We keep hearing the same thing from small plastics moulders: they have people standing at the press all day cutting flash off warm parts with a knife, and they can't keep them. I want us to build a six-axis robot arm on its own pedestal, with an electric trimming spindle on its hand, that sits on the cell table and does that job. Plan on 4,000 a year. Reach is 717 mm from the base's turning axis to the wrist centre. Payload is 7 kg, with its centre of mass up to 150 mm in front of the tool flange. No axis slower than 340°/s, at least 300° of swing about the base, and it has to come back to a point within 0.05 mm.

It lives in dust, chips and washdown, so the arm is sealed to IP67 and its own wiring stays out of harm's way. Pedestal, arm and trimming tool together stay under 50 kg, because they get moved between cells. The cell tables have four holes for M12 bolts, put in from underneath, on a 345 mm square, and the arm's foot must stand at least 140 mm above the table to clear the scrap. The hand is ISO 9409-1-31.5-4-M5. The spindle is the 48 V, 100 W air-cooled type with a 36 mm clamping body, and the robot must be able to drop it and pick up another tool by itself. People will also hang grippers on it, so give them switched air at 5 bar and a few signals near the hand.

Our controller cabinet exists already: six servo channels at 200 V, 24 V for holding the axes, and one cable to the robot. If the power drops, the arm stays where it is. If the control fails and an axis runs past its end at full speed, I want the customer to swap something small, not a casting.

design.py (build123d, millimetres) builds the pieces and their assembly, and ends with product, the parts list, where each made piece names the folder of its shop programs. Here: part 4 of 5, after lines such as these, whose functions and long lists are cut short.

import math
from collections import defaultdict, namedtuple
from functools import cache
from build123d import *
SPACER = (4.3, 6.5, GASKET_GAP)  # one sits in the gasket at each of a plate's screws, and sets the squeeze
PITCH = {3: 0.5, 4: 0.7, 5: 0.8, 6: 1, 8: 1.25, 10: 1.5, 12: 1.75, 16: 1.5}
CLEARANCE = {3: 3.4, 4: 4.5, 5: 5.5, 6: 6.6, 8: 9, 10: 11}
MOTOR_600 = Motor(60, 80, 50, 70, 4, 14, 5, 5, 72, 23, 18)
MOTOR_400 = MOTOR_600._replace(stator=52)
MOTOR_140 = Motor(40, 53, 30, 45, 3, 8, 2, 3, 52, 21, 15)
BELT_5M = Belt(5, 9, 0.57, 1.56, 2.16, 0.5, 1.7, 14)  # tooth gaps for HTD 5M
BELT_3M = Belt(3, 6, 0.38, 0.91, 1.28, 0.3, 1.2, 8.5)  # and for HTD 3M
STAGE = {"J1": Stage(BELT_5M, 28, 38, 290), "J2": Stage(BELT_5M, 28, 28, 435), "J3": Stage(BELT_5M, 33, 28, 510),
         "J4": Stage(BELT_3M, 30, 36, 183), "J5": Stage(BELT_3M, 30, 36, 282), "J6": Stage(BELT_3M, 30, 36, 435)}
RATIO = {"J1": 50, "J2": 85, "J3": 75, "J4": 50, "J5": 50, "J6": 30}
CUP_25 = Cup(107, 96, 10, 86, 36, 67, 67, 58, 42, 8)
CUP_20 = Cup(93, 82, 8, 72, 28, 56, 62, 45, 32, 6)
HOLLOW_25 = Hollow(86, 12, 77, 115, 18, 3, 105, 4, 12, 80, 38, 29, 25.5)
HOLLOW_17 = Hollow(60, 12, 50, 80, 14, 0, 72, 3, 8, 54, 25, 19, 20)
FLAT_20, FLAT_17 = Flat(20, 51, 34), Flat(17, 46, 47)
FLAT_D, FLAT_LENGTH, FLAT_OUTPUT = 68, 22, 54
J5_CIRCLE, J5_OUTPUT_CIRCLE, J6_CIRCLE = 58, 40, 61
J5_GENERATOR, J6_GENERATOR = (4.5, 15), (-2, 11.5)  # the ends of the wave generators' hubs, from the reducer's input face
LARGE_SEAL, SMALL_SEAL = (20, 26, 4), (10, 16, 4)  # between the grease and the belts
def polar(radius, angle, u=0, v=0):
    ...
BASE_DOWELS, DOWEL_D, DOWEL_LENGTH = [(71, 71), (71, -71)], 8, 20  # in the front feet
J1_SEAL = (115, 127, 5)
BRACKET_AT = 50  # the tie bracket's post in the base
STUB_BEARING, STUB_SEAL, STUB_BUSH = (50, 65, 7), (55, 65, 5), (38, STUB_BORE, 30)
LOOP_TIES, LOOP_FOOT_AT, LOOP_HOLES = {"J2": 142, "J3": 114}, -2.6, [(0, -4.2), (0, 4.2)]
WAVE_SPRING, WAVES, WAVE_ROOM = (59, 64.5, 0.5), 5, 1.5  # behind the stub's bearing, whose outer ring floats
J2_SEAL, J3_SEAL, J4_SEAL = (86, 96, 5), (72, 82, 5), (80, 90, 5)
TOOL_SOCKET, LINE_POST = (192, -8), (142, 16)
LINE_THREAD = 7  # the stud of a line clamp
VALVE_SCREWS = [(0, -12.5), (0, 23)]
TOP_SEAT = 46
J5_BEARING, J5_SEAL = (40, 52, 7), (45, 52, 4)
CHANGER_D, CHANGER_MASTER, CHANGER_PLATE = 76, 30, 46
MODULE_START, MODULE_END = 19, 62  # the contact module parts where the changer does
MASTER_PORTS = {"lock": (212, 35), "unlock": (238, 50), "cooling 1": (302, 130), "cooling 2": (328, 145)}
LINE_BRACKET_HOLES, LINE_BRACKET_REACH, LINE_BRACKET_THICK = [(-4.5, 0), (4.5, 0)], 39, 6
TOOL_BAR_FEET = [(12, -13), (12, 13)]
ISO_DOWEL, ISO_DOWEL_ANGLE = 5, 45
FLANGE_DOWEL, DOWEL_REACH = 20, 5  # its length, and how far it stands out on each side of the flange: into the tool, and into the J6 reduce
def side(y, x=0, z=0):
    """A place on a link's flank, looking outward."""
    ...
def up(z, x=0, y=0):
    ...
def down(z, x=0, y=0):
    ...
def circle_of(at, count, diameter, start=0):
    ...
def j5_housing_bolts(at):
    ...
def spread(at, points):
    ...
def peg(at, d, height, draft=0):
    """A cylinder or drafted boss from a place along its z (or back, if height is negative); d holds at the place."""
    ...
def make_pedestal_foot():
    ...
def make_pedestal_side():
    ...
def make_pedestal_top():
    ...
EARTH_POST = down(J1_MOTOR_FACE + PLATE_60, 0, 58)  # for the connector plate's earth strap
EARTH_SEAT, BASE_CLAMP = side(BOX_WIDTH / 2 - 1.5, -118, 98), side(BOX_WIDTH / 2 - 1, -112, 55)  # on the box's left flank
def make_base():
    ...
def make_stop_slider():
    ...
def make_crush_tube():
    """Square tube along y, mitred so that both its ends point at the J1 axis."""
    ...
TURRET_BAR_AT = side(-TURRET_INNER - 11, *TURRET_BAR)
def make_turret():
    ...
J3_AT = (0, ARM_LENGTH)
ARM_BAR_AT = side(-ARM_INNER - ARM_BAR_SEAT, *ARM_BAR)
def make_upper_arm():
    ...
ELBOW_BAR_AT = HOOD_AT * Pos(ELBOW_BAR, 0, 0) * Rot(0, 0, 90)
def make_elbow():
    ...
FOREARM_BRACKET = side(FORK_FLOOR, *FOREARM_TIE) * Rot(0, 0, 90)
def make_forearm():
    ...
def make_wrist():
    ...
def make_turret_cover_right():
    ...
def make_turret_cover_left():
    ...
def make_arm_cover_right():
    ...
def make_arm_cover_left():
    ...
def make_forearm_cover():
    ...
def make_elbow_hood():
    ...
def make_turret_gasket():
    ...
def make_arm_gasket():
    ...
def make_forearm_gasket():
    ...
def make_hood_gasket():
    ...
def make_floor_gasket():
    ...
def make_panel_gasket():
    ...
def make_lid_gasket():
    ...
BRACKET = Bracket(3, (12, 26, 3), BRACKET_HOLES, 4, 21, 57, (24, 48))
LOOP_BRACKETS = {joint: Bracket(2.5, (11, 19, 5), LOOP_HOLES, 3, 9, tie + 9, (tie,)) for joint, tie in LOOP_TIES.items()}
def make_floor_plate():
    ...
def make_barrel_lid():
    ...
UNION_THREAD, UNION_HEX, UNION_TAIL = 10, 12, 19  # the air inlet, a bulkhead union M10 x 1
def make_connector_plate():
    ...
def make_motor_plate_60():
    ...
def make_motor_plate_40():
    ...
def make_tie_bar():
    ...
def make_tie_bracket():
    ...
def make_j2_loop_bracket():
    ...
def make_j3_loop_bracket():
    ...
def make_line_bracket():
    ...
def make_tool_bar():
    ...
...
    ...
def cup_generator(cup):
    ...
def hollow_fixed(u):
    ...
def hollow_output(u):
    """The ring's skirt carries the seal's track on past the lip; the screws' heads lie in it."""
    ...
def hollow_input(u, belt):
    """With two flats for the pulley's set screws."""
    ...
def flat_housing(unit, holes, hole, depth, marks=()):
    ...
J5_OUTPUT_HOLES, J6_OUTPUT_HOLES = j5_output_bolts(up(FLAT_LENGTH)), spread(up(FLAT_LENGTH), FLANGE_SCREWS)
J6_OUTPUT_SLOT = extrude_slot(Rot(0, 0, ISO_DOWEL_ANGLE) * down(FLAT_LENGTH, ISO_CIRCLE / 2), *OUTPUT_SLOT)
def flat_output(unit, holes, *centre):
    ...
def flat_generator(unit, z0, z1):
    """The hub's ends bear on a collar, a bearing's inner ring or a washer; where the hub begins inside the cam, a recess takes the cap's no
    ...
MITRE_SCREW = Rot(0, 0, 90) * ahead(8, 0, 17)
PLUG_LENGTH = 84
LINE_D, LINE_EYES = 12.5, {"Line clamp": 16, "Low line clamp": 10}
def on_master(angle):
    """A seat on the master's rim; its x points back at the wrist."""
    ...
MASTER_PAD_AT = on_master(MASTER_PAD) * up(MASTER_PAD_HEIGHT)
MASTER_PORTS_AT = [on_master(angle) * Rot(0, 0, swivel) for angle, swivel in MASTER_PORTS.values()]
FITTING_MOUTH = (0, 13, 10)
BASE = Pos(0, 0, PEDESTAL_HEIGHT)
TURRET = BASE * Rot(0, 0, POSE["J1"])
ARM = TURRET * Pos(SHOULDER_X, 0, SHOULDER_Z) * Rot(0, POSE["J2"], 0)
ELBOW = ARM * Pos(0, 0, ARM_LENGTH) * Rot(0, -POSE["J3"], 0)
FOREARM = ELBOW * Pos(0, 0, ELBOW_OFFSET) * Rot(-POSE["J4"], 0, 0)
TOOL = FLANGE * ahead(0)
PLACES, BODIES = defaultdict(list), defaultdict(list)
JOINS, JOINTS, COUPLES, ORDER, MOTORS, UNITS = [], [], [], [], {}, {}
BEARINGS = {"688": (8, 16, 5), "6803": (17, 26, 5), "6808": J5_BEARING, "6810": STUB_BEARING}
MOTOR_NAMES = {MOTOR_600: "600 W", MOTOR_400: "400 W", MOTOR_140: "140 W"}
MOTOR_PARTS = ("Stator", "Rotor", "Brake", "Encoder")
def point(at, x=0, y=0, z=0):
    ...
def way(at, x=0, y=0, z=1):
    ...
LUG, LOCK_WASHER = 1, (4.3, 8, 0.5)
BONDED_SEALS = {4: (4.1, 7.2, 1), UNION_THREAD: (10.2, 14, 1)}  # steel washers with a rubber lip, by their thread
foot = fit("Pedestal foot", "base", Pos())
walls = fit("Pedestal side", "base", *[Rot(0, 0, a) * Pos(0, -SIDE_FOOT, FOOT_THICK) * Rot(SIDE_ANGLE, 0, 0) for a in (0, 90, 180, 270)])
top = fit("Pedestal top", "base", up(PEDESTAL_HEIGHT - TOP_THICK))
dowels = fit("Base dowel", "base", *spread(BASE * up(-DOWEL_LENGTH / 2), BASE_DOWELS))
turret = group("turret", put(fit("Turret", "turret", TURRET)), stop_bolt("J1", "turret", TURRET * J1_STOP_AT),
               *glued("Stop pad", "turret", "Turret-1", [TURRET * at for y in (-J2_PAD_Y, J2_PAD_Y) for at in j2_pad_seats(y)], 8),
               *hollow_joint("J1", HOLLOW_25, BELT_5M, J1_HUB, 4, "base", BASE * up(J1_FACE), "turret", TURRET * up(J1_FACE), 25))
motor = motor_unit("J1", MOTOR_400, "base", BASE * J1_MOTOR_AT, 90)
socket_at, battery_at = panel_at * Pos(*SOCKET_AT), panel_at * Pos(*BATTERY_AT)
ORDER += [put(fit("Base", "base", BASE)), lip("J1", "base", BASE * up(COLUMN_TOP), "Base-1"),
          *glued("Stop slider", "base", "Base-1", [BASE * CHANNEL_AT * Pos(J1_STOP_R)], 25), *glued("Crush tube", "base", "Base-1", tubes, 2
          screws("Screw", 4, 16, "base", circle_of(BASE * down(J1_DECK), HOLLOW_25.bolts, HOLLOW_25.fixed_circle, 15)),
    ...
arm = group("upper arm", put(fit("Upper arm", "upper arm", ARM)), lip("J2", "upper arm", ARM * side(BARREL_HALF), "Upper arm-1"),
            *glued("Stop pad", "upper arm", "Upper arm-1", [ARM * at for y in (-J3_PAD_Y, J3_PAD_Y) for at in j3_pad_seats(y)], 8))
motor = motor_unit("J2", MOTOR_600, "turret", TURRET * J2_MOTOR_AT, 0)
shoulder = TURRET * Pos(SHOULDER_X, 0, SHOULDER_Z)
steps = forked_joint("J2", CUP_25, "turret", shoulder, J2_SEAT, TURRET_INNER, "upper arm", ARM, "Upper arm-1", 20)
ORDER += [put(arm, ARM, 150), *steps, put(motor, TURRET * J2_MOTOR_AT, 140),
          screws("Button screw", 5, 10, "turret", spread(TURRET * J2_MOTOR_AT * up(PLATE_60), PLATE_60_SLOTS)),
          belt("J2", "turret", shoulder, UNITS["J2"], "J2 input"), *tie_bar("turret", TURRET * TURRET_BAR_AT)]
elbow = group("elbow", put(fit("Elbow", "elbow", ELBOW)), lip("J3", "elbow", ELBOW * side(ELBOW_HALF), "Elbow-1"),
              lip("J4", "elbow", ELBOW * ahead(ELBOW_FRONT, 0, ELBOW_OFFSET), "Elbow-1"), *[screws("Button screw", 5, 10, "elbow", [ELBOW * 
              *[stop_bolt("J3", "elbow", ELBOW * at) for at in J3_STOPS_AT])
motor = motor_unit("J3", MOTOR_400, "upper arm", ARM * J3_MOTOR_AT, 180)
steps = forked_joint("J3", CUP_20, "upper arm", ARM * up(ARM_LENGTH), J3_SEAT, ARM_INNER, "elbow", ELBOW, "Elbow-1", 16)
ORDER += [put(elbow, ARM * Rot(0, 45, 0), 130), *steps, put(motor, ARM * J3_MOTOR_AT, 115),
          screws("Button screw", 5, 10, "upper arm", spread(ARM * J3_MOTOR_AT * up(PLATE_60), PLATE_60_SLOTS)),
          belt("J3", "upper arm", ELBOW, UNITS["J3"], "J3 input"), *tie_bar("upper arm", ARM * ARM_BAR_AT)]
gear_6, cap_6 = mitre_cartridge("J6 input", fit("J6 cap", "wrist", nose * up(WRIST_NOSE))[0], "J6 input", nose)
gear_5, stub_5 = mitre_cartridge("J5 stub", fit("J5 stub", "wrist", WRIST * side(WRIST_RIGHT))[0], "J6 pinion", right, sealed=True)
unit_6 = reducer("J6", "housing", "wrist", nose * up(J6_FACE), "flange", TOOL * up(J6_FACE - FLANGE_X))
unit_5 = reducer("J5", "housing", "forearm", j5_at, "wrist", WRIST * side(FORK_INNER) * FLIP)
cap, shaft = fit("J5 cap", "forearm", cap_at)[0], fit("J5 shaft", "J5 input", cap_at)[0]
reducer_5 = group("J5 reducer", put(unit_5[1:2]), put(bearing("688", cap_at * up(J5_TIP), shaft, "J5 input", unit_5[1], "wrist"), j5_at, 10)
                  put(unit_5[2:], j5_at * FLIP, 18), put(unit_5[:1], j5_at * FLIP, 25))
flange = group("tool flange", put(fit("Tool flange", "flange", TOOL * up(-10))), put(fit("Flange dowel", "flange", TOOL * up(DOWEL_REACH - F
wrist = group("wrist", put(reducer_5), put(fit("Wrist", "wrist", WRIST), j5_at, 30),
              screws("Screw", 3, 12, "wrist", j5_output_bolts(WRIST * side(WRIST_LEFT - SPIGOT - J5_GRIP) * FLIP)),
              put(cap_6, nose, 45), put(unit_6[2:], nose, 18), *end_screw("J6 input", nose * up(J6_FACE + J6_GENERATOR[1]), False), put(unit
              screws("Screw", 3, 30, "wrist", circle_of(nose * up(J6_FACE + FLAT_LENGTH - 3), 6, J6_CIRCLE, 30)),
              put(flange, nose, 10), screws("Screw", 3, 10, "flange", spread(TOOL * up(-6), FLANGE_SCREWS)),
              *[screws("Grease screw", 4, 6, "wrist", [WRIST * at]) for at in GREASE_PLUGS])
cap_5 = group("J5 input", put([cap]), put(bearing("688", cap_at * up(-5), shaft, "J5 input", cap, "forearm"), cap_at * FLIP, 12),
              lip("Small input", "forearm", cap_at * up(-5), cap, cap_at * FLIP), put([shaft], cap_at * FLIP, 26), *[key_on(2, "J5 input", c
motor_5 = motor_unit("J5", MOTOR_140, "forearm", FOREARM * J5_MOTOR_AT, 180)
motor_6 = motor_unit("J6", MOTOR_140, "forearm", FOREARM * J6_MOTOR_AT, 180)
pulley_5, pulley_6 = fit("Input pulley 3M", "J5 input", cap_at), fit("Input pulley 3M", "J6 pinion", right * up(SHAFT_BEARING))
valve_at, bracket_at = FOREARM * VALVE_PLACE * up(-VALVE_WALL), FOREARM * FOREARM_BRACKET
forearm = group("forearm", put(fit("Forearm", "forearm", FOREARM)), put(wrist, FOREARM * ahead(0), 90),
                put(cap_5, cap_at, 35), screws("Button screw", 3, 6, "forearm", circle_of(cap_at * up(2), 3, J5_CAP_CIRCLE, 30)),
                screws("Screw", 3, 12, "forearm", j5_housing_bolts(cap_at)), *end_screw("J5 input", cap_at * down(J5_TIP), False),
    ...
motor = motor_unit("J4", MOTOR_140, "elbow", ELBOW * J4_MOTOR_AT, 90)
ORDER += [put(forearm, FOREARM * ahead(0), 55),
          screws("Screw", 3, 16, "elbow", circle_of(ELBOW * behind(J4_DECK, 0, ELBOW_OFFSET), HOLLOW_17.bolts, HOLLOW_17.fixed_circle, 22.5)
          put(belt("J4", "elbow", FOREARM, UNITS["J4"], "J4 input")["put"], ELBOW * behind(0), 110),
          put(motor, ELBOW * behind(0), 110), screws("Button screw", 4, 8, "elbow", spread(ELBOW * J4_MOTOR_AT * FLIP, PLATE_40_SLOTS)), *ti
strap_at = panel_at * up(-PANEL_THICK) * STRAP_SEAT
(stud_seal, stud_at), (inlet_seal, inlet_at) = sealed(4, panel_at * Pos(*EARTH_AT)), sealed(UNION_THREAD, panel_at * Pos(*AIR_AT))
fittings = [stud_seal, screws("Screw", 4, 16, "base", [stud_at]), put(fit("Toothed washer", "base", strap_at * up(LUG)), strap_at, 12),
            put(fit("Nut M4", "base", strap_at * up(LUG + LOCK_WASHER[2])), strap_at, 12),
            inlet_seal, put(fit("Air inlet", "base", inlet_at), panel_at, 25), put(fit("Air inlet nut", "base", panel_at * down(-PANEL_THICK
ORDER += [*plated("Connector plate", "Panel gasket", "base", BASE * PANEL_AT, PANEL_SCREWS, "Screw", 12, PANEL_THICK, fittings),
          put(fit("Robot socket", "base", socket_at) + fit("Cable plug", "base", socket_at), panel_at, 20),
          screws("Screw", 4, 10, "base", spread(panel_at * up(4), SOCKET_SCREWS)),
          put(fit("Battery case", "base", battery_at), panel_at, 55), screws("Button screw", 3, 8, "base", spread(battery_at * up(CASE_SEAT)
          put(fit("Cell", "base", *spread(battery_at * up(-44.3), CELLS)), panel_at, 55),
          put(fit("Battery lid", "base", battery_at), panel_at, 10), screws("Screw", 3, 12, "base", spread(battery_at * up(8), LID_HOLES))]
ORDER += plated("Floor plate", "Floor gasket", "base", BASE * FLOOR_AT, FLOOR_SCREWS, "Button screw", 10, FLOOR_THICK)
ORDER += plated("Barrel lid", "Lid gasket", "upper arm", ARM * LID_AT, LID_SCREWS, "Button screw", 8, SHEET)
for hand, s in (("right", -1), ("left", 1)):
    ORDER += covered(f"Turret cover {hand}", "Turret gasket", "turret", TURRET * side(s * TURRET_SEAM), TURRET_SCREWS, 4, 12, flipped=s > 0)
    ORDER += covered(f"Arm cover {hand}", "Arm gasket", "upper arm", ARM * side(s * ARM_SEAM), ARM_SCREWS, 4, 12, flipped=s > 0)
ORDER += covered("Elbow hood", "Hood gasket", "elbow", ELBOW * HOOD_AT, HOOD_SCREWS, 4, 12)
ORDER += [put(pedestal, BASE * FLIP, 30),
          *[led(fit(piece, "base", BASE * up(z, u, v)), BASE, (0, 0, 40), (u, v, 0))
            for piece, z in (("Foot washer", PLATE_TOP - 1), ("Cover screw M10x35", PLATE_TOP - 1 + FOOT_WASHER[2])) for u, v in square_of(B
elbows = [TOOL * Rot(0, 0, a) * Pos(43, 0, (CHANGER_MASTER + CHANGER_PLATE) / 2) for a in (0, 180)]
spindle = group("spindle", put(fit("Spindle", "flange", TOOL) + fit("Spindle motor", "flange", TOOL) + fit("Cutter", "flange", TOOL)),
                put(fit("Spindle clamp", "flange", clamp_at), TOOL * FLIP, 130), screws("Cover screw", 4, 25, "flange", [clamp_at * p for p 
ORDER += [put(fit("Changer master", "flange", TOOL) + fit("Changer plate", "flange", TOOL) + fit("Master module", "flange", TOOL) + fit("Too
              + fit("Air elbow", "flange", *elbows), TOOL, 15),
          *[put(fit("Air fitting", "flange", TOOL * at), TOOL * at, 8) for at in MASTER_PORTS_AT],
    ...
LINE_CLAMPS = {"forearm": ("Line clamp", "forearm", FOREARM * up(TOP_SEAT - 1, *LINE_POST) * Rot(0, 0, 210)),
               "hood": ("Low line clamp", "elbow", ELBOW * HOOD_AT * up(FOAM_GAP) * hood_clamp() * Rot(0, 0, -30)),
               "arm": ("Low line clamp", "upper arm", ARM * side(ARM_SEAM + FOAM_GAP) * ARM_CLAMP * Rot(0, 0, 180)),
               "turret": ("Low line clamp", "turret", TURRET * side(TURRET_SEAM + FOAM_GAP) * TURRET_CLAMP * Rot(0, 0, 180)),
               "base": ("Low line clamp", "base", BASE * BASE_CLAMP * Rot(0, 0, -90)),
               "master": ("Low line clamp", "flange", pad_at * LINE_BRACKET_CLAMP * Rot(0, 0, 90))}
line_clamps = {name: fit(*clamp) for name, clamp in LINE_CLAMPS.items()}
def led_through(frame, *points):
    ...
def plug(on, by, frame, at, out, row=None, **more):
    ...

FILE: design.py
def hold(frame, at, along, **more):
    return {"at": point(frame, *at), "along": way(frame, *along), **more}


# The Arm harness runs from the robot socket to the elbow, and the Wrist harness from there into the forearm; they part at three plug pairs and a hose union under the hood.
ends, wires, cables = ({"Arm": kind(), "Wrist": kind()} for kind in (dict, list, list))
power_pins, signal_pins = iter(range(1, 43)), iter(range(43, 79))
# Each pair under the hood: its kind, its place, and the free lengths of the Arm's and the Wrist's lead
INLINE = {"motors": ("Micro-Fit 2x6", (-64, 44), 78, 105), "encoders": ("Nano-Fit 2x6", (-75, 38), 95, 100),
          "signals": ("Nano-Fit 2x7", (-68, 28), 90, 92), "air": ("fitting", (-79, 20), 120, 125)}
THROUGH = {"J5 power": "motors", "J6 power": "motors", "J5 encoder": "encoders", "J6 encoder": "encoders", "tool": "signals", "valves": "signals"}
inline_pins = {name: iter(range(1, 15)) for name in INLINE}
COLOURS = ("brown", "red", "orange", "yellow", "green", "blue", "violet", "grey")
TOOL_NETS = {"spindle+": 2.1, "spindle-": 2.1, "+24V tool": 0.2, "0V changer": 0.2, "locked": 0.01, "unlocked": 0.01, "tool present": 0.01, "spindle hot": 0.01}


def legs(start, end):
    """The harnesses that lead from one end to another, each with its own two ends."""
    return [("Arm", start, THROUGH[end]), ("Wrist", THROUGH[end], end)] if end in THROUGH else [("Arm", start, end)]


def pins_along(first, end, last):
    return [first, *([next(inline_pins[THROUGH[end]])] if end in THROUGH else []), last]


def wire(net, start, first, end, last, kind, amps=0):
    """All wires are fine-stranded for torsion, and insulated for the motors' voltage, with whose leads they share a bundle."""
    pins = pins_along(first, end, last)
    for k, (harness, a, b) in enumerate(legs(start, end)):
        wires[harness].append([net, f"{a}.{pins[k]}", f"{b}.{pins[k + 1]}", f"{kind} PTFE flex 600 V", amps])


def from_socket(net, end, pin, kind, amps=0):
    wire(net, "socket", next(power_pins if "power" in end or amps > 0.5 else signal_pins), end, pin, kind, amps)


for k, (joint, motor) in enumerate(sorted(MOTORS.items()), 1):
    m, at = motor["motor"], motor["at"]
    size, amps = {MOTOR_600: ("AWG20", 4), MOTOR_400: ("AWG22", 2.8), MOTOR_140: ("AWG24", 1.3)}[m]
    power, encoder = f"{joint} power", f"{joint} encoder"
    for name, part, by, (x, z) in ((power, 2, "Micro-Fit 2x3", power_socket(m)), (encoder, 3, "JST GH 6", encoder_socket(m))):
        harness, later = ("Wrist", {"after": "J6 belt-1"}) if name in THROUGH else ("Arm", {})
        ends[harness][name] = plug(motor["parts"][part], by, at, (x, 0, z), (1, 0, 0), (0, 1, 0), keyed="marked sleeve and branch length", **later)
    for pin, (phase, colour) in enumerate((("U", "red"), ("V", "white"), ("W", "black")), 1):
        from_socket(f"{joint} {phase}", power, pin, f"{size} {colour}", amps)
    from_socket("PE", power, 4, f"{size} green-yellow")
    from_socket(f"{joint} brake+", power, 5, "AWG26 yellow", 0.3)
    from_socket(f"{joint} brake-", power, 6, "AWG26 blue", 0.3)
    from_socket("+5V", encoder, 1, "AWG26 red", 0.1)
    wire("0V", "board", 6 + k, encoder, 2, "AWG26 black", 0.1)
    wire(f"VB{k}", "board", k, encoder, 5, "AWG26 orange", 0.001)
    cores = [(f"{joint} {net}", pins_along(next(signal_pins), encoder, pin), colour) for net, pin, colour in (("data+", 3, "white"), ("data-", 4, "blue"), ("screen", 6, "grey"))]
    for n, (harness, a, b) in enumerate(legs("socket", encoder)):
        cables[harness].append({"kind": "2x0.13 screened twisted pair PTFE robot cable with drain wire", "d": 2.1, "from": a, "to": b,
                                "cores": [[net, str(pins[n]), str(pins[n + 1]), colour, 0.02] for net, pins, colour in cores]})
from_socket("0V", "board", 13, "AWG24 black", 0.6)
for pin, (net, colour) in enumerate(zip(["+24V", "0V tool", *(f"input {k}" for k in range(1, 7))], COLOURS), 1):
    from_socket(net, "tool", pin, f"AWG26 {colour}", 0.7 if pin < 3 else 0.01)
for pin, (net, colour) in enumerate(zip(["0V tool", *(f"output {k}" for k in range(1, 5))], COLOURS), 1):
    from_socket(net, "valves", pin, f"AWG26 {colour}", 0.05)
cables["Arm"].append({"kind": "PU hose 4x2.5", "d": 4, "from": "air in", "to": "air"})
cables["Wrist"].append({"kind": "PU hose 4x2.5", "d": 4, "from": "air", "to": "air out"})

ends["Arm"] |= {"socket": plug("Connector plate-1", "heavy-duty 78", socket_at, (0, 0, -12), (0, 0, -1), (1, 0, 0), drawn="Robot socket-1", amps=10),
                "board": {"board": "Battery board-1", "ref": "J2"},
                "air in": plug("Air inlet-1", "fitting", inlet_at, (0, 0, -UNION_TAIL), (0, 0, -1))}
ends["Wrist"] |= {"tool": plug("Tool socket-1", "JST GH 8", FOREARM, (*TOOL_SOCKET, TOP_SEAT - 10), (0, 0, -1), (0, 1, 0)),
                  "valves": plug("Valve block-1", "JST GH 5", valve_at, (14, 15, -8.75), (1, 0, 0), (0, 1, 0)),
                  "air out": plug("Valve block-1", "fitting", valve_at, (0, -16, -8), (0, -1, 0))}
# Both harnesses are threaded toward the elbow with their crimped contacts bare, and get these housings there.
for name, (by, (x, z), *_) in INLINE.items():
    for harness, other, s in (("Arm", "Wrist", -1), ("Wrist", "Arm", 1)):
        ends[harness][name] = {"by": by, "body": "elbow", "at": point(ELBOW, x, 0, z), "out": way(ELBOW, 0, s, 0), "row": way(ELBOW, 1, 0, 0),
                               "mates": f"{other}.{name}", "fitted_in_place": True, "after": "Robot socket-1"}


def sleeved(*via):
    return {"via": list(via), "cover": "sleeve"}


def coil(at, start, end, radii, heights):
    """Points on a spiral about the z of a place, from one angle to the other; radius and height change evenly."""
    steps = round(abs(end - start) / 45)
    share = lambda pair, k: pair[0] + (pair[1] - pair[0]) * k / steps
    return led_through(at, *[(*polar(share(radii, k), share((start, end), k)), share(heights, k)) for k in range(steps + 1)])


def loop_holds(joint):
    """The bundle slants across a loop bracket's tip, and is tied along its stem behind the stub, so that it passes clear of the bush."""
    b, piece = LOOP_BRACKETS[joint], f"{joint} loop bracket"
    at = PLACES[piece][0] * Pos(b.reach - 6.5, 0, LOOP_TIES[joint])
    return {f"{joint} loop": hold(at, (0, 4, 0), (0, 1, 0.4), tie=f"{piece}-1"), f"{joint} stem": hold(at, (0, -6, -48), (0, 0, 1), tie=f"{piece}-1")}


# The bundle is tied on both sides of each joint, and lies in a greased sleeve between the ties. Each motor's branch leaves after its tie.
# At J2 and J3 it winds and unwinds in the right cheek as a clock spring does, and passes the stub untwisted, beside the loop bracket.
# At J1 and J4 the twist runs on from the hollow reducer into two slack turns, on the base's floor and in the forearm's root.
arm_holds = {"split": hold(BASE, (-32, 48, 48), (1, 0.4, 0.1)),
             "right split": hold(BASE, (-27, -32, 66), (0, -1, 0)),
             "base": hold(BASE, (BRACKET_AT + BRACKET.reach - 7, 0, 58), (0, -1, 0), tie="Tie bracket-1"),
             "turret": hold(TURRET * TURRET_BAR_AT, (0, 0, 8.5), (0, 1, 0), tie="Tie bar-1"),
             "turret back": hold(TURRET * TURRET_BAR_AT, (-24, 0, 5.5), (0, -1, 0), tie="Tie bar-1"),
             **loop_holds("J2"),
             "arm": hold(ARM * ARM_BAR_AT, (8, 0, 8), (0, 1, 0), tie="Tie bar-2"),
             "arm back": hold(ARM * ARM_BAR_AT, (-16, 0, 5.5), (0, -1, 0), tie="Tie bar-2"),
             **loop_holds("J3"),
             "elbow": hold(ELBOW * ELBOW_BAR_AT, (-16, 0, -6.5), (0, -1, 0), tie="Tie bar-3")}
arm_runs = [["socket", 128, *led_through(BASE, (-110, 18, 48), (-92, 42, 44)), "split"],
            ["air in", 112, *led_through(BASE, (-105, 42, 78), (-76, 44, 54)), "split"],
            ["split", 135, *led_through(BASE, (0, 58, 52), (36, 52, 56), (60, 26, 58)), "base"],
            ["split", 112, *led_through(BASE, (-14, 44, 58), (-18, 22, 66), (-26, -4, 66)), "right split"],
            ["right split", 78, *led_through(BASE, (-34, -54, 58), (-52, -54, 42)), "J1 power"],
            ["right split", 98, *led_through(BASE, (-32, -58, 52), (-44, -58, 28), (-58, -48, 20)), "J1 encoder"],
            ["right split", 55, *led_through(BASE, (-18, -50, 72)), "board"],
            sleeved("base", 1080, *coil(BASE * Pos(22, 0), -45, -180, (46, 46), (48, 16)), *coil(BASE * Pos(22, 0), -225, -855, (45, 36), (15, 27)),
                    *led_through(BASE, (-6, 0, 44), (0, 4, 80), (0, 0, 150)), *led_through(TURRET, (4, -1, 184), (15, -18, 208), (18, -52, 204), (16, -86, 210)), "turret"),
            ["turret", 62, *led_through(TURRET, (4, -94, 256)), "turret back"],
            ["turret back", 140, *led_through(TURRET, (-6, -80, 220), (4, -50, 224), (16, -14, 228), (20, 6, 218)), "J2 power"],
            ["turret back", 110, *led_through(TURRET, (-6, -80, 218), (2, -50, 220), (9, -22, 217)), "J2 encoder"],
            sleeved("turret", 440, *led_through(TURRET, (8, -100, 285)), *coil(shoulder * side(-1), 180, -160, (49, 38), (103, 103)), *led_through(TURRET, (26, -104, 342), (42, -104, 341)), "J2 loop"),
            sleeved("J2 loop", 56, "J2 stem", 212, *led_through(ARM, (0, -26, 6), (0, -16, 38), (0, -22, 74), (2, -42, 110), (4, -70, 136)), "arm"),
            ["arm", 62, *led_through(ARM, (-8, -83, 181)), "arm back"],
            ["arm back", 140, *led_through(ARM, (-20, -68, 138), (-18, -40, 111), (-16, -8, 97), (-15, 10, 101)), "J3 power"],
            ["arm back", 115, *led_through(ARM, (-20, -68, 138), (-18, -40, 113), (-16, -18, 106)), "J3 encoder"],
            sleeved("arm", 500, *led_through(ARM, (10, -84, 220), (28, -84, 280)), *coil(ARM * side(-1, *J3_AT), 0, 180, (41, 41), (84, 86)),
                    *led_through(ARM, (-33, -89, 288), (-5, -91, 266), (22, -91, 282), (29, -88, 312), (18, -88, 333)), "J3 loop"),
            sleeved("J3 loop", 55, "J3 stem", 92, *led_through(ELBOW, (-10, -18, -6), (-36, -14, -4)), "elbow"),
            ["elbow", 80, *led_through(ELBOW, (-32, -28, 46), (-37, -42, 64)), "J4 power"],
            ["elbow", 80, *led_through(ELBOW, (-38, -28, 48), (-54, -37, 64)), "J4 encoder"],
            *[["elbow", length, *led_through(ELBOW, (-38, -22, 42), (-52, -30, 46), (x + 2, -32, (z + 46) / 2), (x, -22, z)), name] for name, (_, (x, z), length, _) in INLINE.items()]]
# The hose passes J4 beside the wires but is not tied in the forearm: it twists over its whole way, a loop above the J6 motor.
wrist_holds = {"elbow": hold(ELBOW * ELBOW_BAR_AT, (8, 0, -6), (0, -1, 0), tie="Tie bar-3", after="Robot socket-1"),
               "forearm": hold(FOREARM * FOREARM_BRACKET, (BRACKET.reach - 5, 0, BRACKET.thick - BRACKET.ties[1]), (0, -1, 0), tie="Tie bracket-2"),
               "forearm back": hold(FOREARM * FOREARM_BRACKET, (BRACKET.reach - 3, 0, BRACKET.thick - BRACKET.ties[0]), (0, 1, 0), tie="Tie bracket-2")}

wrist_runs = [*[[name, length, *led_through(ELBOW, (x, 22, z), (x + 2, 32, (z + 8) / 2), (-62, 24, 4), (-51, 12, 9)), "elbow"] for name, (_, (x, z), _, length) in INLINE.items()],
              sleeved("elbow", 730, *led_through(ELBOW, (-22, 6, 40), (5, 1, 35), (30, 0, 33)),
                      *led_through(FOREARM, (80, -4, 1), (122, -2, 9), (151, 24, 24), (134, 58, 25), (103, 46, 2), (104, 14, -24), (139, -3, -38),
                                   (177, 15, -33), (182, 45, -6), (156, 59, 23), (117, 49, 28), (105, 19, 4), (133, 0, -21), (175, 0, -28)), "forearm"),
              ["elbow", 430, *led_through(ELBOW, (-24, 4, 46), (5, 0, 42), (30, 0, 39)),
               *led_through(FOREARM, (80, 0, 4), (114, 0, 4), (134, 4, 16), (155, 12, 29), (195, 16, 29), (214, -8, 29), (195, -31, 29), (150, -32, 29), (118, -34, 29)), "air out"],
              ["forearm", 78, *led_through(FOREARM, (222, -4, -25), (214, -14, -16), (202, -16, -8)), "J5 power"],
              ["forearm", 85, *led_through(FOREARM, (224, -8, -27), (216, -24, -22), (206, -34, -10)), "J5 encoder"],
              ["forearm", 90, *led_through(FOREARM, (218, 6, -20), (208, 4, 0), (196, -4, 18)), "tool"],
              ["forearm", 68, *led_through(FOREARM, (228, 13, -30)), "forearm back"],
              ["forearm back", 138, *led_through(FOREARM, (175, 26, -28), (140, 28, -20), (134, 28, 10)), "valves"],
              ["forearm back", 112, *led_through(FOREARM, (175, 22, -28), (145, 18, -27), (124, 16, -14)), "J6 power"],
              ["forearm back", 112, *led_through(FOREARM, (175, 30, -28), (145, 33, -27), (126, 34, -14)), "J6 encoder"]]
HARNESSES = [{"name": "Wrist", "after": "Tool socket-1", "ends": ends["Wrist"], "holds": wrist_holds, "runs": wrist_runs, "wires": wires["Wrist"], "cables": cables["Wrist"]},
             {"name": "Arm", "after": "Robot socket-1", "ends": ends["Arm"], "holds": arm_holds, "runs": arm_runs, "wires": wires["Arm"], "cables": cables["Arm"]},
             {"name": "Earth strap", "after": "@connector plate",
              "ends": {"plate": plug("Connector plate-1", "ring M4", strap_at, (0, 0, 0), (-0.45, -0.9, 0), (0, 0, 1)), "post": plug("Base-1", "ring M4", BASE * EARTH_POST, (0, 0, 0), (-1, 0, 0), (0, 0, 1))},
              "runs": [["plate", 148, *led_through(BASE, (-130, 30, 78), (-108, 37, 72), (-80, 46, 84), (-45, 55, 99)), "post"]],
              "wires": [["PE", "plate.1", "post.1", "2.5 mm2 green-yellow flex"]]},
             {"name": "Battery lead", "after": "Battery lid-1",
              "ends": {"case": plug("Battery case-1", "lead", battery_at, (-32, 0, -38), (-1, 0, 0), (0, 1, 0), pitch=3), "board": {"board": "Battery board-1", "ref": "J1"}},
              "runs": [["case", 125, *led_through(BASE, (-95, -49, 82), (-45, -54, 72), (-16, -64, 78)), "board"]],
              "wires": [["0V", "case.1", "board.1", "AWG24 black", 0.001], ["BAT", "case.2", "board.2", "AWG24 red", 0.001]]},
             {"name": "Connection cable",
              "ends": {"plug": plug("Robot socket-1", "heavy-duty 78", socket_at, (0, 0, PLUG_LENGTH), (0, 0, 1), (1, 0, 0), drawn="Cable plug-1", amps=10),
                       "controller": {"by": "open", "at": [-300, 120, 12], "out": [0, -1, 0.1]}},
              "runs": [["plug", 330, [-275, 0, 185], [-292, 5, 110], [-298, 35, 40], "controller"]],
              "cables": [{"kind": "robot connection cable, screened", "d": 15, "from": "plug", "to": "controller", "amps": 4}]},
             {"name": "Earth lead",
              "ends": {"ring": plug("Base-1", "ring M4", BASE * EARTH_SEAT, (0, 0, 0), (-1, 0, 0), (0, 0, 1)), "cabinet": {"by": "open", "at": [-270, 120, 6], "out": [0, -1, 0.1]}},
              "runs": [["ring", 500, [-160, 52, 266], [-185, 0, 274], [-215, -50, 245], [-258, -35, 160], [-268, -5, 70], "cabinet"]],
              "wires": [["PE", "ring.1", "cabinet.1", "4 mm2 green-yellow"]]},
             {"name": "Tool line",
              "ends": {"supply": {"by": "open", "at": [-290, 215, 8], "out": [1, -0.1, 0.1], "pitch": 1.6},
                       "module": plug("Master module-1", "lead", TOOL, (-25, CHANGER_D / 2 + 8, (MODULE_START + CHANGER_MASTER) / 2), (-1, 0, 0), (0, 1, 0), pitch=1.6),
                       **{name: plug(f"Air fitting-{k + 1}", "fitting", TOOL * at, FITTING_MOUTH, (0, 1, 0)) for k, (name, at) in enumerate(zip(MASTER_PORTS, MASTER_PORTS_AT))}},
              "holds": {name: hold(at, (0, 0, LINE_EYES[piece]), (0, 1, 0), by=line_clamps[name][0]) for name, (piece, _, at) in LINE_CLAMPS.items()}
              | {"rim": hold(TOOL * on_master(165), (0, 0, 4), (0, 1, 0), by="tape", on="Changer master-1")},
              "runs": [{"via": ["supply", 330, [-200, 170, 40], [-175, 100, 150], "base"], "cover": "sleeve"},
                       {"via": ["base", 585, [-40, 110, 215], [0, 170, 210], [30, 215, 235], [60, 235, 300], [75, 210, 365], [83, 145, 420], "turret"], "cover": "sleeve"},
                       {"via": ["turret", 295, [75, 135, 530], [45, 175, 590], [25, 140, 650], "arm"], "cover": "sleeve"},
                       {"via": ["arm", 540, *led_through(ELBOW, (35, 130, -15), (5, 170, 0), (-45, 190, 20), (-100, 160, 45), (-125, 85, 65), (-100, 15, 82)), "hood"], "cover": "sleeve"},
                       {"via": ["hood", 500, *led_through(ELBOW, (-15, 90, 120), (-5, 160, 128), (25, 215, 145), (62, 225, 170), (100, 175, 175), (125, 110, 145)), "forearm"], "cover": "sleeve"},
                       {"via": ["forearm", 775, *led_through(FOREARM, (168, -25, 68), (205, -70, 76), (252, -108, 90), (322, -114, 100), (385, -100, 104), (428, -72, 98)),
                                *led_through(TOOL, (-10, 85, 30), (-60, 65, 85), (-90, 15, 130), (-65, -40, 150), (-15, -62, 130), (0, -57, 92)), "master"], "cover": "spiral"},
                       # Behind the master's clamp the wires go to the robot's half of the module and the hoses to their fittings, so that nothing ties the tool to the arm
                       ["master", 112, *led_through(TOOL, (-6, -58, 36), (-30, -48, 25), (-46, -24, 21)), "rim", 46, point(TOOL, -40, 36, 23), "module"],
                       *[["master", length, name] for name, length in zip(MASTER_PORTS, (60, 39, 39, 60))]],
              "wires": [[net, f"supply.{pin}", f"module.{pin}", f"AWG22 {colour} flex", amps] for pin, (colour, (net, amps)) in enumerate(zip(COLOURS, TOOL_NETS.items()), 1)],
              "cables": [{"kind": f"{colour} PU hose 4x2.5", "d": 4, "from": "supply", "to": port} for colour, port in zip(("black", "black", "black", "white"), MASTER_PORTS)]},
             {"name": "Spindle lead",
              "ends": {"module": plug("Tool module-1", "lead", TOOL, (10, CHANGER_D / 2 + 9, MODULE_END), (0, 0, 1)), "spindle": plug("Spindle motor-1", "lead", TOOL, (0, 17, 120), (0, 1, 0))},
              "runs": [["module", 88, *led_through(TOOL, (7, 48, 98)), "spindle"]],
              "cables": [{"kind": "2x0.34 screened cable", "d": 4, "from": "module", "to": "spindle", "amps": 2.1}]},
             *[{"name": f"Cooling tube {k + 1}",
                "ends": {"elbow": plug(f"Air elbow-{k + 1}", "fitting", at, (12, 0, 18), (0, 0, 1)), "spindle": plug("Spindle motor-1", "fitting", TOOL, (0, 17 * s, 140), (0, s, 0))},
                "runs": [["elbow", 145, *led_through(TOOL, (54 * s, 14 * s, 92), (32 * s, 42 * s, 125)), "spindle"]],
                "cables": [{"kind": "white PU hose 4x2.5", "d": 4, "from": "elbow", "to": "spindle"}]} for k, (s, at) in enumerate(zip((1, -1), elbows))]]


# ================================================================ Materials and catalogue names
YELLOW, GREY, BLACK = "#f2c014 paint", "#4c5052 paint", "#17181a paint"
MADE = {
    ("mild steel S235", BLACK): ["Pedestal foot", "Pedestal side", "Pedestal top"],
    ("aluminium A356", GREY): ["Base"],  # the six castings are heat-treated to T6 before they are machined, which no step lists
    ("aluminium A356", YELLOW): ["Turret", "Upper arm", "Elbow", "Forearm", "Wrist"],
    ("aluminium A380", YELLOW): ["Turret cover right", "Turret cover left", "Arm cover right", "Arm cover left", "Forearm cover", "Elbow hood"],
    ("aluminium 5052-H32", GREY): ["Floor plate", "Connector plate"],
    ("aluminium 5052-H32", YELLOW): ["Barrel lid"],
    ("aluminium 5052-H32", "aluminium"): ["Tool bar", "Line bracket"],
    ("foam", "black rubber"): ["Turret gasket", "Arm gasket", "Forearm gasket", "Hood gasket", "Floor gasket", "Panel gasket", "Lid gasket"],  # closed-cell CR
    ("mild steel S235", "zinc steel"): ["Motor plate 60", "Motor plate 40", "Tie bar", "Tie bracket", "J2 loop bracket", "J3 loop bracket"],
    ("aluminium 7075-T6", "aluminium"): ["J3 motor pulley", "Motor pulley 5M", "Motor pulley 3M", "Input pulley 5M", "Input pulley 3M", "J1 pulley", "J4 pulley", "Hollow stub", "J5 stub"],
    ("aluminium 6061-T6", "aluminium"): ["J2 cap", "J3 cap", "J5 cap", "J6 cap", "Spindle clamp"],
    ("alloy steel 42CrMo4", "steel"): ["Input shaft", "J5 shaft", "Mitre shaft"],
    ("steel C45", "blackened steel"): ["Tool flange"],
    ("acetal (POM)", "white plastic"): ["J1 cable tube", "J4 cable tube"],
    ("FR4", "green plastic"): ["Battery board"],
    ("aluminium 3003-H14", YELLOW): ["Stop pad"],
    ("aluminium 6063-T6", "aluminium"): ["Crush tube"],
    ("structural steel S355", "zinc steel"): ["Stop slider"],
}
PIECES = {name: {"folder": name.lower().replace(" ", "_"), "material": material, "finish": finish} for (material, finish), names in MADE.items() for name in names}


def threads(places, d, depth, male=False, pitch=None):
    return [{"male": male, "d": d, "pitch": pitch or PITCH[d], "from": point(at), "to": point(at, z=-depth)} for at in places]


def bought(name, catalogue, material, finish, grams=None, tapped_holes=None):
    PIECES[name] = {"bought": catalogue, "material": material, "finish": finish}
    PIECES[name] |= {key: value for key, value in (("grams", grams), ("threads", tapped_holes)) if value}


for m, torque, brake, grams in ((MOTOR_600, 1.91, 3, (900, 400, 280, 70)), (MOTOR_400, 1.27, 2, (650, 300, 280, 70)), (MOTOR_140, 0.44, 0.65, (280, 100, 120, 35))):
    name = f"AC servo motor {MOTOR_NAMES[m]}, 200 V, {torque} N m, 6000 rpm, flange {m.flange}, with spring brake of {brake} N m and absolute encoder"
    for part, material, finish, mass in zip(MOTOR_PARTS, ("steel", "steel", "steel", "PBT-GF30"), ("black paint", "steel", "dark grey paint", "#c0281e plastic"), grams):
        bought(f"{part} {MOTOR_NAMES[m]}", name, material, finish, mass, part == "Rotor" and threads([up(rotor_end(m) - 0.3)], m.end, 2 * m.end))
for joint, u, size, grams in (("J1", HOLLOW_25, 25, (420, 720, 260)), ("J4", HOLLOW_17, 17, (170, 270, 90))):
    name = f"hollow-shaft strain wave reducer size {size}, {RATIO[joint]}:1, with crossed-roller bearing"
    bought(f"{joint} reducer ring", name, "steel", "steel", grams[0], threads(circle_of(down(0), u.bolts, u.fixed_circle, 180 / u.bolts), u.thread, 9))
    bought(f"{joint} reducer output", name, "steel", "blackened steel", grams[1])
    bought(f"{joint} wave generator", name, "steel", "steel", grams[2])
for joint, cup, size, rpm, grams in (("J2", CUP_25, 25, 5600, (600, 360, 140)), ("J3", CUP_20, 20, 6500, (390, 160, 90))):
    name = f"cup strain wave reducer size {size}, {RATIO[joint]}:1, input to {rpm} rpm, with crossed-roller bearing"
    bought(f"{joint} reducer housing", name, "steel", "steel", grams[0])
    bought(f"{joint} reducer output", name, "steel", "steel", grams[1], threads(circle_of(down(-cup.reach), 8, cup.output_circle), cup.thread, 1.5 * cup.thread + 1))
    bought(f"{joint} wave generator", name, "steel", "steel", grams[2])
    PIECES[f"{joint} O-ring"] = {"bought": f"ORING {o_ring_size(cup)}x1.5", "material": "rubber NBR"}
for joint, unit, holes, fixing in (("J5", FLAT_20, J5_OUTPUT_HOLES, threads(j5_housing_bolts(down(0)), 3, 7)), ("J6", FLAT_17, J6_OUTPUT_HOLES, None)):
    name = f"flat strain wave reducer size {unit.size}, {RATIO[joint]}:1, with sealed crossed-roller bearing"
    bought(f"{joint} reducer housing", name, "steel", "blackened steel", 180, fixing)
    bought(f"{joint} reducer output", name, "steel", "blackened steel", 130, threads(holes, 3, 6.5))
    bought(f"{joint} wave generator", name, "steel", "steel", 50 if unit is FLAT_17 else 65)
for joint, s in STAGE.items():
    bought(f"{joint} belt", f"timing belt {s.length}-{s.belt.pitch}M-{s.belt.width}", "rubber CR", "black rubber")
for name, size in (("J1", J1_SEAL), ("J2", J2_SEAL), ("J3", J3_SEAL), ("J4", J4_SEAL), ("J5", J5_SEAL), ("Stub", STUB_SEAL)):
    bought(f"{name} seal", "radial shaft seal {}x{}x{}".format(*size), "rubber NBR", "black rubber")
for name, size in (("Large", LARGE_SEAL), ("Small", SMALL_SEAL)):
    bought(f"{name} input seal", "radial shaft seal {}x{}x{} FKM".format(*size), "rubber FKM", "black rubber")
for size, (bore, outside, width) in BEARINGS.items():
    for part in ("inner", "outer"):
        PIECES[f"Bearing {size} {part} ring"] = {"bought": f"ball bearing {size}-2RS {bore}x{outside}x{width}", "material": "bearing steel 100Cr6", "finish": "steel"}
for width, (length, *_) in KEYS.items():
    bought(f"Key {width}", f"parallel key DIN 6885 A {width}x{width}x{length}", "steel C45", "steel")
for thread, size in WASHERS.items():
    bought(f"Wide washer M{thread}", "mudguard washer {}x{}x{}".format(*size), "steel", "zinc steel")
SCREW_KINDS = {"Screw": "ISO4762", "Cover screw": "ISO4762", "Stop bolt": "ISO4762", "Grease screw": "ISO7380", "Button screw": "ISO7380", "Set screw": "ISO4026", "Port plug": "ISO4026"}
for name in PLACES:
    kind, _, size = name.rpartition(" ")
    if kind in SCREW_KINDS:
        PIECES[name] = {"bought": f"{SCREW_KINDS[kind]} {size}", "finish": "blackened steel"}
# The reducers of J4, J5 and J6 drive through their clamped faces: these are degreased, and their screws are set with thread locker, crosswise, at 2 N m
for length in (10, 12, 16, 20, 30):
    PIECES[f"Screw M3x{length}"]["bought"] += " 12.9"
# The base's bolts hold the robot down when J2 overruns: they are tightened with 60 N m
PIECES["Cover screw M10x35"]["bought"] += " 12.9"
bought("Foot washer", "hardened washer {}x{}x{}, 300 HV".format(*FOOT_WASHER), "steel", "zinc steel")
PIECES["E-clip"] = {"bought": "DIN6799 10"}
PIECES["Cell"] = {"bought": "CELL AA"}
PIECES["Flange dowel"] = {"bought": f"ISO2338 {ISO_DOWEL}x{FLANGE_DOWEL}"}
PIECES["Base dowel"] = {"bought": f"ISO2338 {DOWEL_D}x{DOWEL_LENGTH}"}
bought("Toothed washer", "toothed lock washer DIN 6798 A {}x{}x{}".format(*LOCK_WASHER), "steel", "zinc steel")
PIECES["Nut M4"] = {"bought": "ISO4032 M4"}
for thread, size in BONDED_SEALS.items():
    bought(f"Bonded seal M{thread}", "bonded sealing washer {}x{}x{}, NBR on stainless steel".format(*size), "stainless steel 304", "stainless steel")
bought("Gasket spacer", "spacer washer {}x{}x{}".format(*SPACER), "stainless steel 304", "stainless steel")
bought("Wave spring", "bearing preload wave spring {}x{}x{}, {} waves, free height 3.2, 120 N at {}".format(*WAVE_SPRING, WAVES, WAVE_ROOM), "spring steel", "blackened steel")
PIECES["Wave spring"]["flexible"] = True
bought("Cable bush", "flanged plastic bush {}x{}x{}".format(*STUB_BUSH), "PA6", "white plastic")
bought("Silencer", "flat exhaust silencer M5 with check valve", "brass", "nickel", 2, threads([up(0)], 5, 4, True))
bought("Mitre gear", "hardened mitre gear, module 1, 20 teeth, bore 8 with keyway", "case-hardening steel 16MnCr5", "steel", None, threads([MITRE_SCREW], 3, 4))
CONNECTOR = "modular heavy-duty connector size 10B, with gasket, 42 power contacts 250 V 10 A and 36 signal contacts"
bought("Robot socket", CONNECTOR, "aluminium", "#9a9c9e paint", 160)
bought("Cable plug", CONNECTOR, "aluminium", "#9a9c9e paint", 190)
bought("Battery case", "panel battery case for four AA cells, 6 V, with gasket", "ABS", "black plastic", 25)
bought("Battery lid", "lid of the panel battery case, with its gasket and contact bridges", "ABS", "black plastic", 8)
bought("Air inlet", "bulkhead union M10x1, push-in for 4 mm tube at both ends", "brass", "nickel", 11, threads([up(0)], UNION_THREAD, 16, True, 1))
bought("Air inlet nut", "bulkhead nut M10x1, 12 across flats", "brass", "nickel", None, threads([up(3)], UNION_THREAD, 3, pitch=1))
bought("Valve block", "manifold with two 5/2 solenoid valves 24 V 0.4 W, with ports in its face and their gasket", "aluminium", "aluminium", 70, threads(spread(up(0), VALVE_SCREWS), 3, 7))
bought("Tool socket", "M12 panel socket, 8 pins, M16 thread, with cap", "brass", "nickel", 45, threads([up(0)], 16, 10, True))
for name, eye in LINE_EYES.items():
    bought(name, f"hinged conduit clamp 12 on an M6 stud, {eye} to its middle", "aluminium", "aluminium", 14, threads([up(0)], 6, LINE_THREAD, True))
CHANGER = "pneumatic tool changer for ISO 9409-1-31.5-4-M5, kept locked by a spring when its air fails, with M5 ports to lock and unlock, two air passages, an electric module in two halves and air elbows"
bought("Changer master", CHANGER, "aluminium", "black paint", 300, threads(MASTER_PORTS_AT, 5, 6) + threads(spread(MASTER_PAD_AT, LINE_BRACKET_HOLES), 4, 8))
bought("Changer plate", CHANGER, "aluminium", "#e8761c paint", 180, threads([up(CHANGER_PLATE, s * u, v) for s in (-1, 1) for u, v in TOOL_BAR_FEET], 5, 10))
bought("Master module", CHANGER, "PBT-GF30", "black plastic", 20)
bought("Tool module", CHANGER, "PBT-GF30", "black plastic", 50)
bought("Air fitting", "swivel push-in elbow M5 for 4 mm tube, with its gasket", "brass", "nickel", 4, threads([up(0)], 5, 3.5, True))
bought("Air elbow", CHANGER, "brass", "nickel", 12)
SPINDLE = "electric trimming spindle 48 V DC 100 W, 30000 rpm, air-cooled, with built-in drive, collet and carbide cutter"
bought("Spindle", SPINDLE, "stainless steel 304", "stainless steel", 800)
bought("Spindle motor", SPINDLE, "aluminium", "black paint", 180)
bought("Cutter", SPINDLE, "steel", "blackened steel")

# At the joint: rated and peak N m, degrees a second. Rated is the lower of the motor's torque through the gearing (75%) and the reducer's limit
# for average torque (72, 119, 58, 34, 24 and 12 N m); peak is the reducer's limit for starting and stopping.
RATINGS = {"J1": (64, 127, 450), "J2": (119, 184, 380), "J3": (58, 92, 520), "J4": (19.8, 44, 550), "J5": (19.8, 39, 545), "J6": (11.8, 16, 1000)}


def copies(name, shape):
    return [shape.moved(at) for at in PLACES[name]]


if __name__ == "__main__":
    assembly = Compound(children=[
        *copies("Pedestal foot", make_pedestal_foot()),  # Pedestal foot
        *copies("Pedestal side", make_pedestal_side()),  # Pedestal side
        *copies("Pedestal top", make_pedestal_top()),  # Pedestal top
        *copies("Base", make_base()),  # Base
        *copies("Turret", make_turret()),  # Turret
        *copies("Upper arm", make_upper_arm()),  # Upper arm
        *copies("Elbow", make_elbow()),  # Elbow
        *copies("Forearm", make_forearm()),  # Forearm
        *copies("Wrist", make_wrist()),  # Wrist
        *copies("Turret cover right", make_turret_cover_right()),  # Turret cover right
        *copies("Turret cover left", make_turret_cover_left()),  # Turret cover left
        *copies("Arm cover right", make_arm_cover_right()),  # Arm cover right
        *copies("Arm cover left", make_arm_cover_left()),  # Arm cover left
        *copies("Forearm cover", make_forearm_cover()),  # Forearm cover
        *copies("Elbow hood", make_elbow_hood()),  # Elbow hood
        *copies("Floor plate", make_floor_plate()),  # Floor plate
        *copies("Connector plate", make_connector_plate()),  # Connector plate
        *copies("Barrel lid", make_barrel_lid()),  # Barrel lid
        *copies("Tool bar", make_tool_bar()),  # Tool bar
        *copies("Line bracket", make_line_bracket()),  # Line bracket
        *copies("Turret gasket", make_turret_gasket()),  # Turret gasket
        *copies("Arm gasket", make_arm_gasket()),  # Arm gasket
        *copies("Forearm gasket", make_forearm_gasket()),  # Forearm gasket
        *copies("Hood gasket", make_hood_gasket()),  # Hood gasket
        *copies("Floor gasket", make_floor_gasket()),  # Floor gasket
        *copies("Panel gasket", make_panel_gasket()),  # Panel gasket
        *copies("Lid gasket", make_lid_gasket()),  # Lid gasket
        *copies("Motor plate 60", make_motor_plate_60()),  # Motor plate 60
        *copies("Motor plate 40", make_motor_plate_40()),  # Motor plate 40
        *copies("Tie bar", make_tie_bar()),  # Tie bar
        *copies("Tie bracket", make_tie_bracket()),  # Tie bracket
        *copies("J2 loop bracket", make_j2_loop_bracket()),  # J2 loop bracket
        *copies("J3 loop bracket", make_j3_loop_bracket()),  # J3 loop bracket
        *copies("J3 motor pulley", make_j3_motor_pulley()),  # J3 motor pulley
        *copies("Motor pulley 5M", make_motor_pulley_5m()),  # Motor pulley 5M
        *copies("Motor pulley 3M", make_motor_pulley_3m()),  # Motor pulley 3M
        *copies("Input pulley 5M", make_input_pulley_5m()),  # Input pulley 5M
        *copies("Input pulley 3M", make_input_pulley_3m()),  # Input pulley 3M
        *copies("J1 pulley", make_j1_pulley()),  # J1 pulley
        *copies("J4 pulley", make_j4_pulley()),  # J4 pulley
        *copies("Hollow stub", make_hollow_stub()),  # Hollow stub
        *copies("J5 stub", make_j5_stub()),  # J5 stub
        *copies("J2 cap", make_j2_cap()),  # J2 cap

        *copies("J3 cap", make_j3_cap()),  # J3 cap
        *copies("J5 cap", make_j5_cap()),  # J5 cap
        *copies("J6 cap", make_j6_cap()),  # J6 cap
        *copies("Spindle clamp", make_spindle_clamp()),  # Spindle clamp
        *copies("Input shaft", make_input_shaft()),  # Input shaft
        *copies("J5 shaft", make_j5_shaft()),  # J5 shaft
        *copies("Mitre shaft", make_mitre_shaft()),  # Mitre shaft
        *copies("Tool flange", make_tool_flange()),  # Tool flange
        *copies("J1 cable tube", make_j1_cable_tube()),  # J1 cable tube
        *copies("J4 cable tube", make_j4_cable_tube()),  # J4 cable tube
        *copies("Battery board", make_battery_board()),  # Battery board
        *copies("Stop pad", make_stop_pad()),  # Stop pad
        *copies("Crush tube", make_crush_tube()),  # Crush tube
        *copies("Stop slider", make_stop_slider()),  # Stop slider
        *copies("Stator 600 W", motor_stator(MOTOR_600)),  # Stator 600 W
        *copies("Rotor 600 W", motor_rotor(MOTOR_600)),  # Rotor 600 W
        *copies("Brake 600 W", motor_brake(MOTOR_600)),  # Brake 600 W
        *copies("Encoder 600 W", motor_encoder(MOTOR_600)),  # Encoder 600 W
        *copies("Stator 400 W", motor_stator(MOTOR_400)),  # Stator 400 W
        *copies("Rotor 400 W", motor_rotor(MOTOR_400)),  # Rotor 400 W
        *copies("Brake 400 W", motor_brake(MOTOR_400)),  # Brake 400 W
        *copies("Encoder 400 W", motor_encoder(MOTOR_400)),  # Encoder 400 W
        *copies("Stator 140 W", motor_stator(MOTOR_140)),  # Stator 140 W
        *copies("Rotor 140 W", motor_rotor(MOTOR_140)),  # Rotor 140 W
        *copies("Brake 140 W", motor_brake(MOTOR_140)),  # Brake 140 W
        *copies("Encoder 140 W", motor_encoder(MOTOR_140)),  # Encoder 140 W
        *copies("J1 reducer ring", hollow_fixed(HOLLOW_25)),  # J1 reducer ring
        *copies("J1 reducer output", hollow_output(HOLLOW_25)),  # J1 reducer output
        *copies("J1 wave generator", hollow_input(HOLLOW_25, BELT_5M)),  # J1 wave generator
        *copies("J4 reducer ring", hollow_fixed(HOLLOW_17)),  # J4 reducer ring
        *copies("J4 reducer output", hollow_output(HOLLOW_17)),  # J4 reducer output
        *copies("J4 wave generator", hollow_input(HOLLOW_17, BELT_3M)),  # J4 wave generator
        *copies("J2 reducer housing", cup_housing(CUP_25)),  # J2 reducer housing
        *copies("J2 reducer output", cup_output(CUP_25)),  # J2 reducer output
        *copies("J2 wave generator", cup_generator(CUP_25)),  # J2 wave generator
        *copies("J2 O-ring", Torus(o_ring_size(CUP_25) / 2 + 0.75, 0.75)),  # J2 O-ring
        *copies("J3 reducer housing", cup_housing(CUP_20)),  # J3 reducer housing
        *copies("J3 reducer output", cup_output(CUP_20)),  # J3 reducer output
        *copies("J3 wave generator", cup_generator(CUP_20)),  # J3 wave generator
        *copies("J3 O-ring", Torus(o_ring_size(CUP_20) / 2 + 0.75, 0.75)),  # J3 O-ring
        *copies("J5 reducer housing", flat_housing(FLAT_20, j5_housing_bolts(up(0)), 3, 7)),  # J5 reducer housing
        *copies("J5 reducer output", flat_output(FLAT_20, J5_OUTPUT_HOLES, peg(up(FLAT_LENGTH), BEARINGS["688"][1], -8))),  # J5 reducer output
        *copies("J5 wave generator", flat_generator(FLAT_20, *J5_GENERATOR)),  # J5 wave generator
        *copies("J6 reducer housing", flat_housing(FLAT_17, circle_of(up(0), 6, J6_CIRCLE, 30), CLEARANCE[3], FLAT_LENGTH, [(J6_CIRCLE / 2, 0)])),  # J6 reducer housing
        *copies("J6 reducer output", flat_output(FLAT_17, J6_OUTPUT_HOLES, peg(up(FLAT_LENGTH), 24, -2.5), peg(up(14), 14, 2), J6_OUTPUT_SLOT)),  # J6 reducer output
        *copies("J6 wave generator", flat_generator(FLAT_17, *J6_GENERATOR)),  # J6 wave generator
        *copies("J1 belt", timing_belt("J1")),  # J1 belt
        *copies("J2 belt", timing_belt("J2")),  # J2 belt
        *copies("J3 belt", timing_belt("J3")),  # J3 belt
        *copies("J4 belt", timing_belt("J4")),  # J4 belt
        *copies("J5 belt", timing_belt("J5")),  # J5 belt
        *copies("J6 belt", timing_belt("J6")),  # J6 belt
        *copies("J1 seal", lip_seal(*J1_SEAL)),  # J1 seal
        *copies("J2 seal", lip_seal(*J2_SEAL)),  # J2 seal
        *copies("J3 seal", lip_seal(*J3_SEAL)),  # J3 seal
        *copies("J4 seal", lip_seal(*J4_SEAL)),  # J4 seal
        *copies("J5 seal", lip_seal(*J5_SEAL)),  # J5 seal
        *copies("Stub seal", lip_seal(*STUB_SEAL)),  # Stub seal
        *copies("Large input seal", lip_seal(*LARGE_SEAL)),  # Large input seal
        *copies("Small input seal", lip_seal(*SMALL_SEAL)),  # Small input seal
        *copies("Cable bush", cable_bush()),  # Cable bush
        *copies("Bearing 688 inner ring", inner_ring(*BEARINGS["688"])),  # Bearing 688 inner ring
        *copies("Bearing 688 outer ring", outer_ring(*BEARINGS["688"])),  # Bearing 688 outer ring
        *copies("Bearing 6803 inner ring", inner_ring(*BEARINGS["6803"])),  # Bearing 6803 inner ring
        *copies("Bearing 6803 outer ring", outer_ring(*BEARINGS["6803"])),  # Bearing 6803 outer ring
        *copies("Bearing 6808 inner ring", inner_ring(*BEARINGS["6808"])),  # Bearing 6808 inner ring
        *copies("Bearing 6808 outer ring", outer_ring(*BEARINGS["6808"])),  # Bearing 6808 outer ring
        *copies("Bearing 6810 inner ring", inner_ring(*BEARINGS["6810"])),  # Bearing 6810 inner ring
        *copies("Bearing 6810 outer ring", outer_ring(*BEARINGS["6810"])),  # Bearing 6810 outer ring
        *copies("Key 5", parallel_key(5)),  # Key 5
        *copies("Key 2", parallel_key(2)),  # Key 2
        *copies("Wide washer M5", washer(*WASHERS[5])),  # Wide washer M5
        *copies("Wide washer M3", washer(*WASHERS[3])),  # Wide washer M3
        *copies("Screw M4x25", cap_screw(4, 25)),  # Screw M4x25
        *copies("Set screw M4x6", set_screw(4, 6)),  # Set screw M4x6
        *copies("Screw M4x10", cap_screw(4, 10)),  # Screw M4x10
        *copies("Button screw M5x10", button_screw(5, 10)),  # Button screw M5x10
        *copies("Screw M4x16", cap_screw(4, 16)),  # Screw M4x16
        *copies("Button screw M4x8", button_screw(4, 8)),  # Button screw M4x8
        *copies("Button screw M3x8", button_screw(3, 8)),  # Button screw M3x8
        *copies("Screw M8x20", cap_screw(8, 20)),  # Screw M8x20
        *copies("Screw M4x12", cap_screw(4, 12)),  # Screw M4x12
        *copies("Screw M5x20", cap_screw(5, 20)),  # Screw M5x20
        *copies("Screw M5x18", cap_screw(5, 18)),  # Screw M5x18
        *copies("Grease screw M3x6", button_screw(3, 6)),  # Grease screw M3x6
        *copies("Screw M6x16", cap_screw(6, 16)),  # Screw M6x16
        *copies("Set screw M3x4", set_screw(3, 4)),  # Set screw M3x4
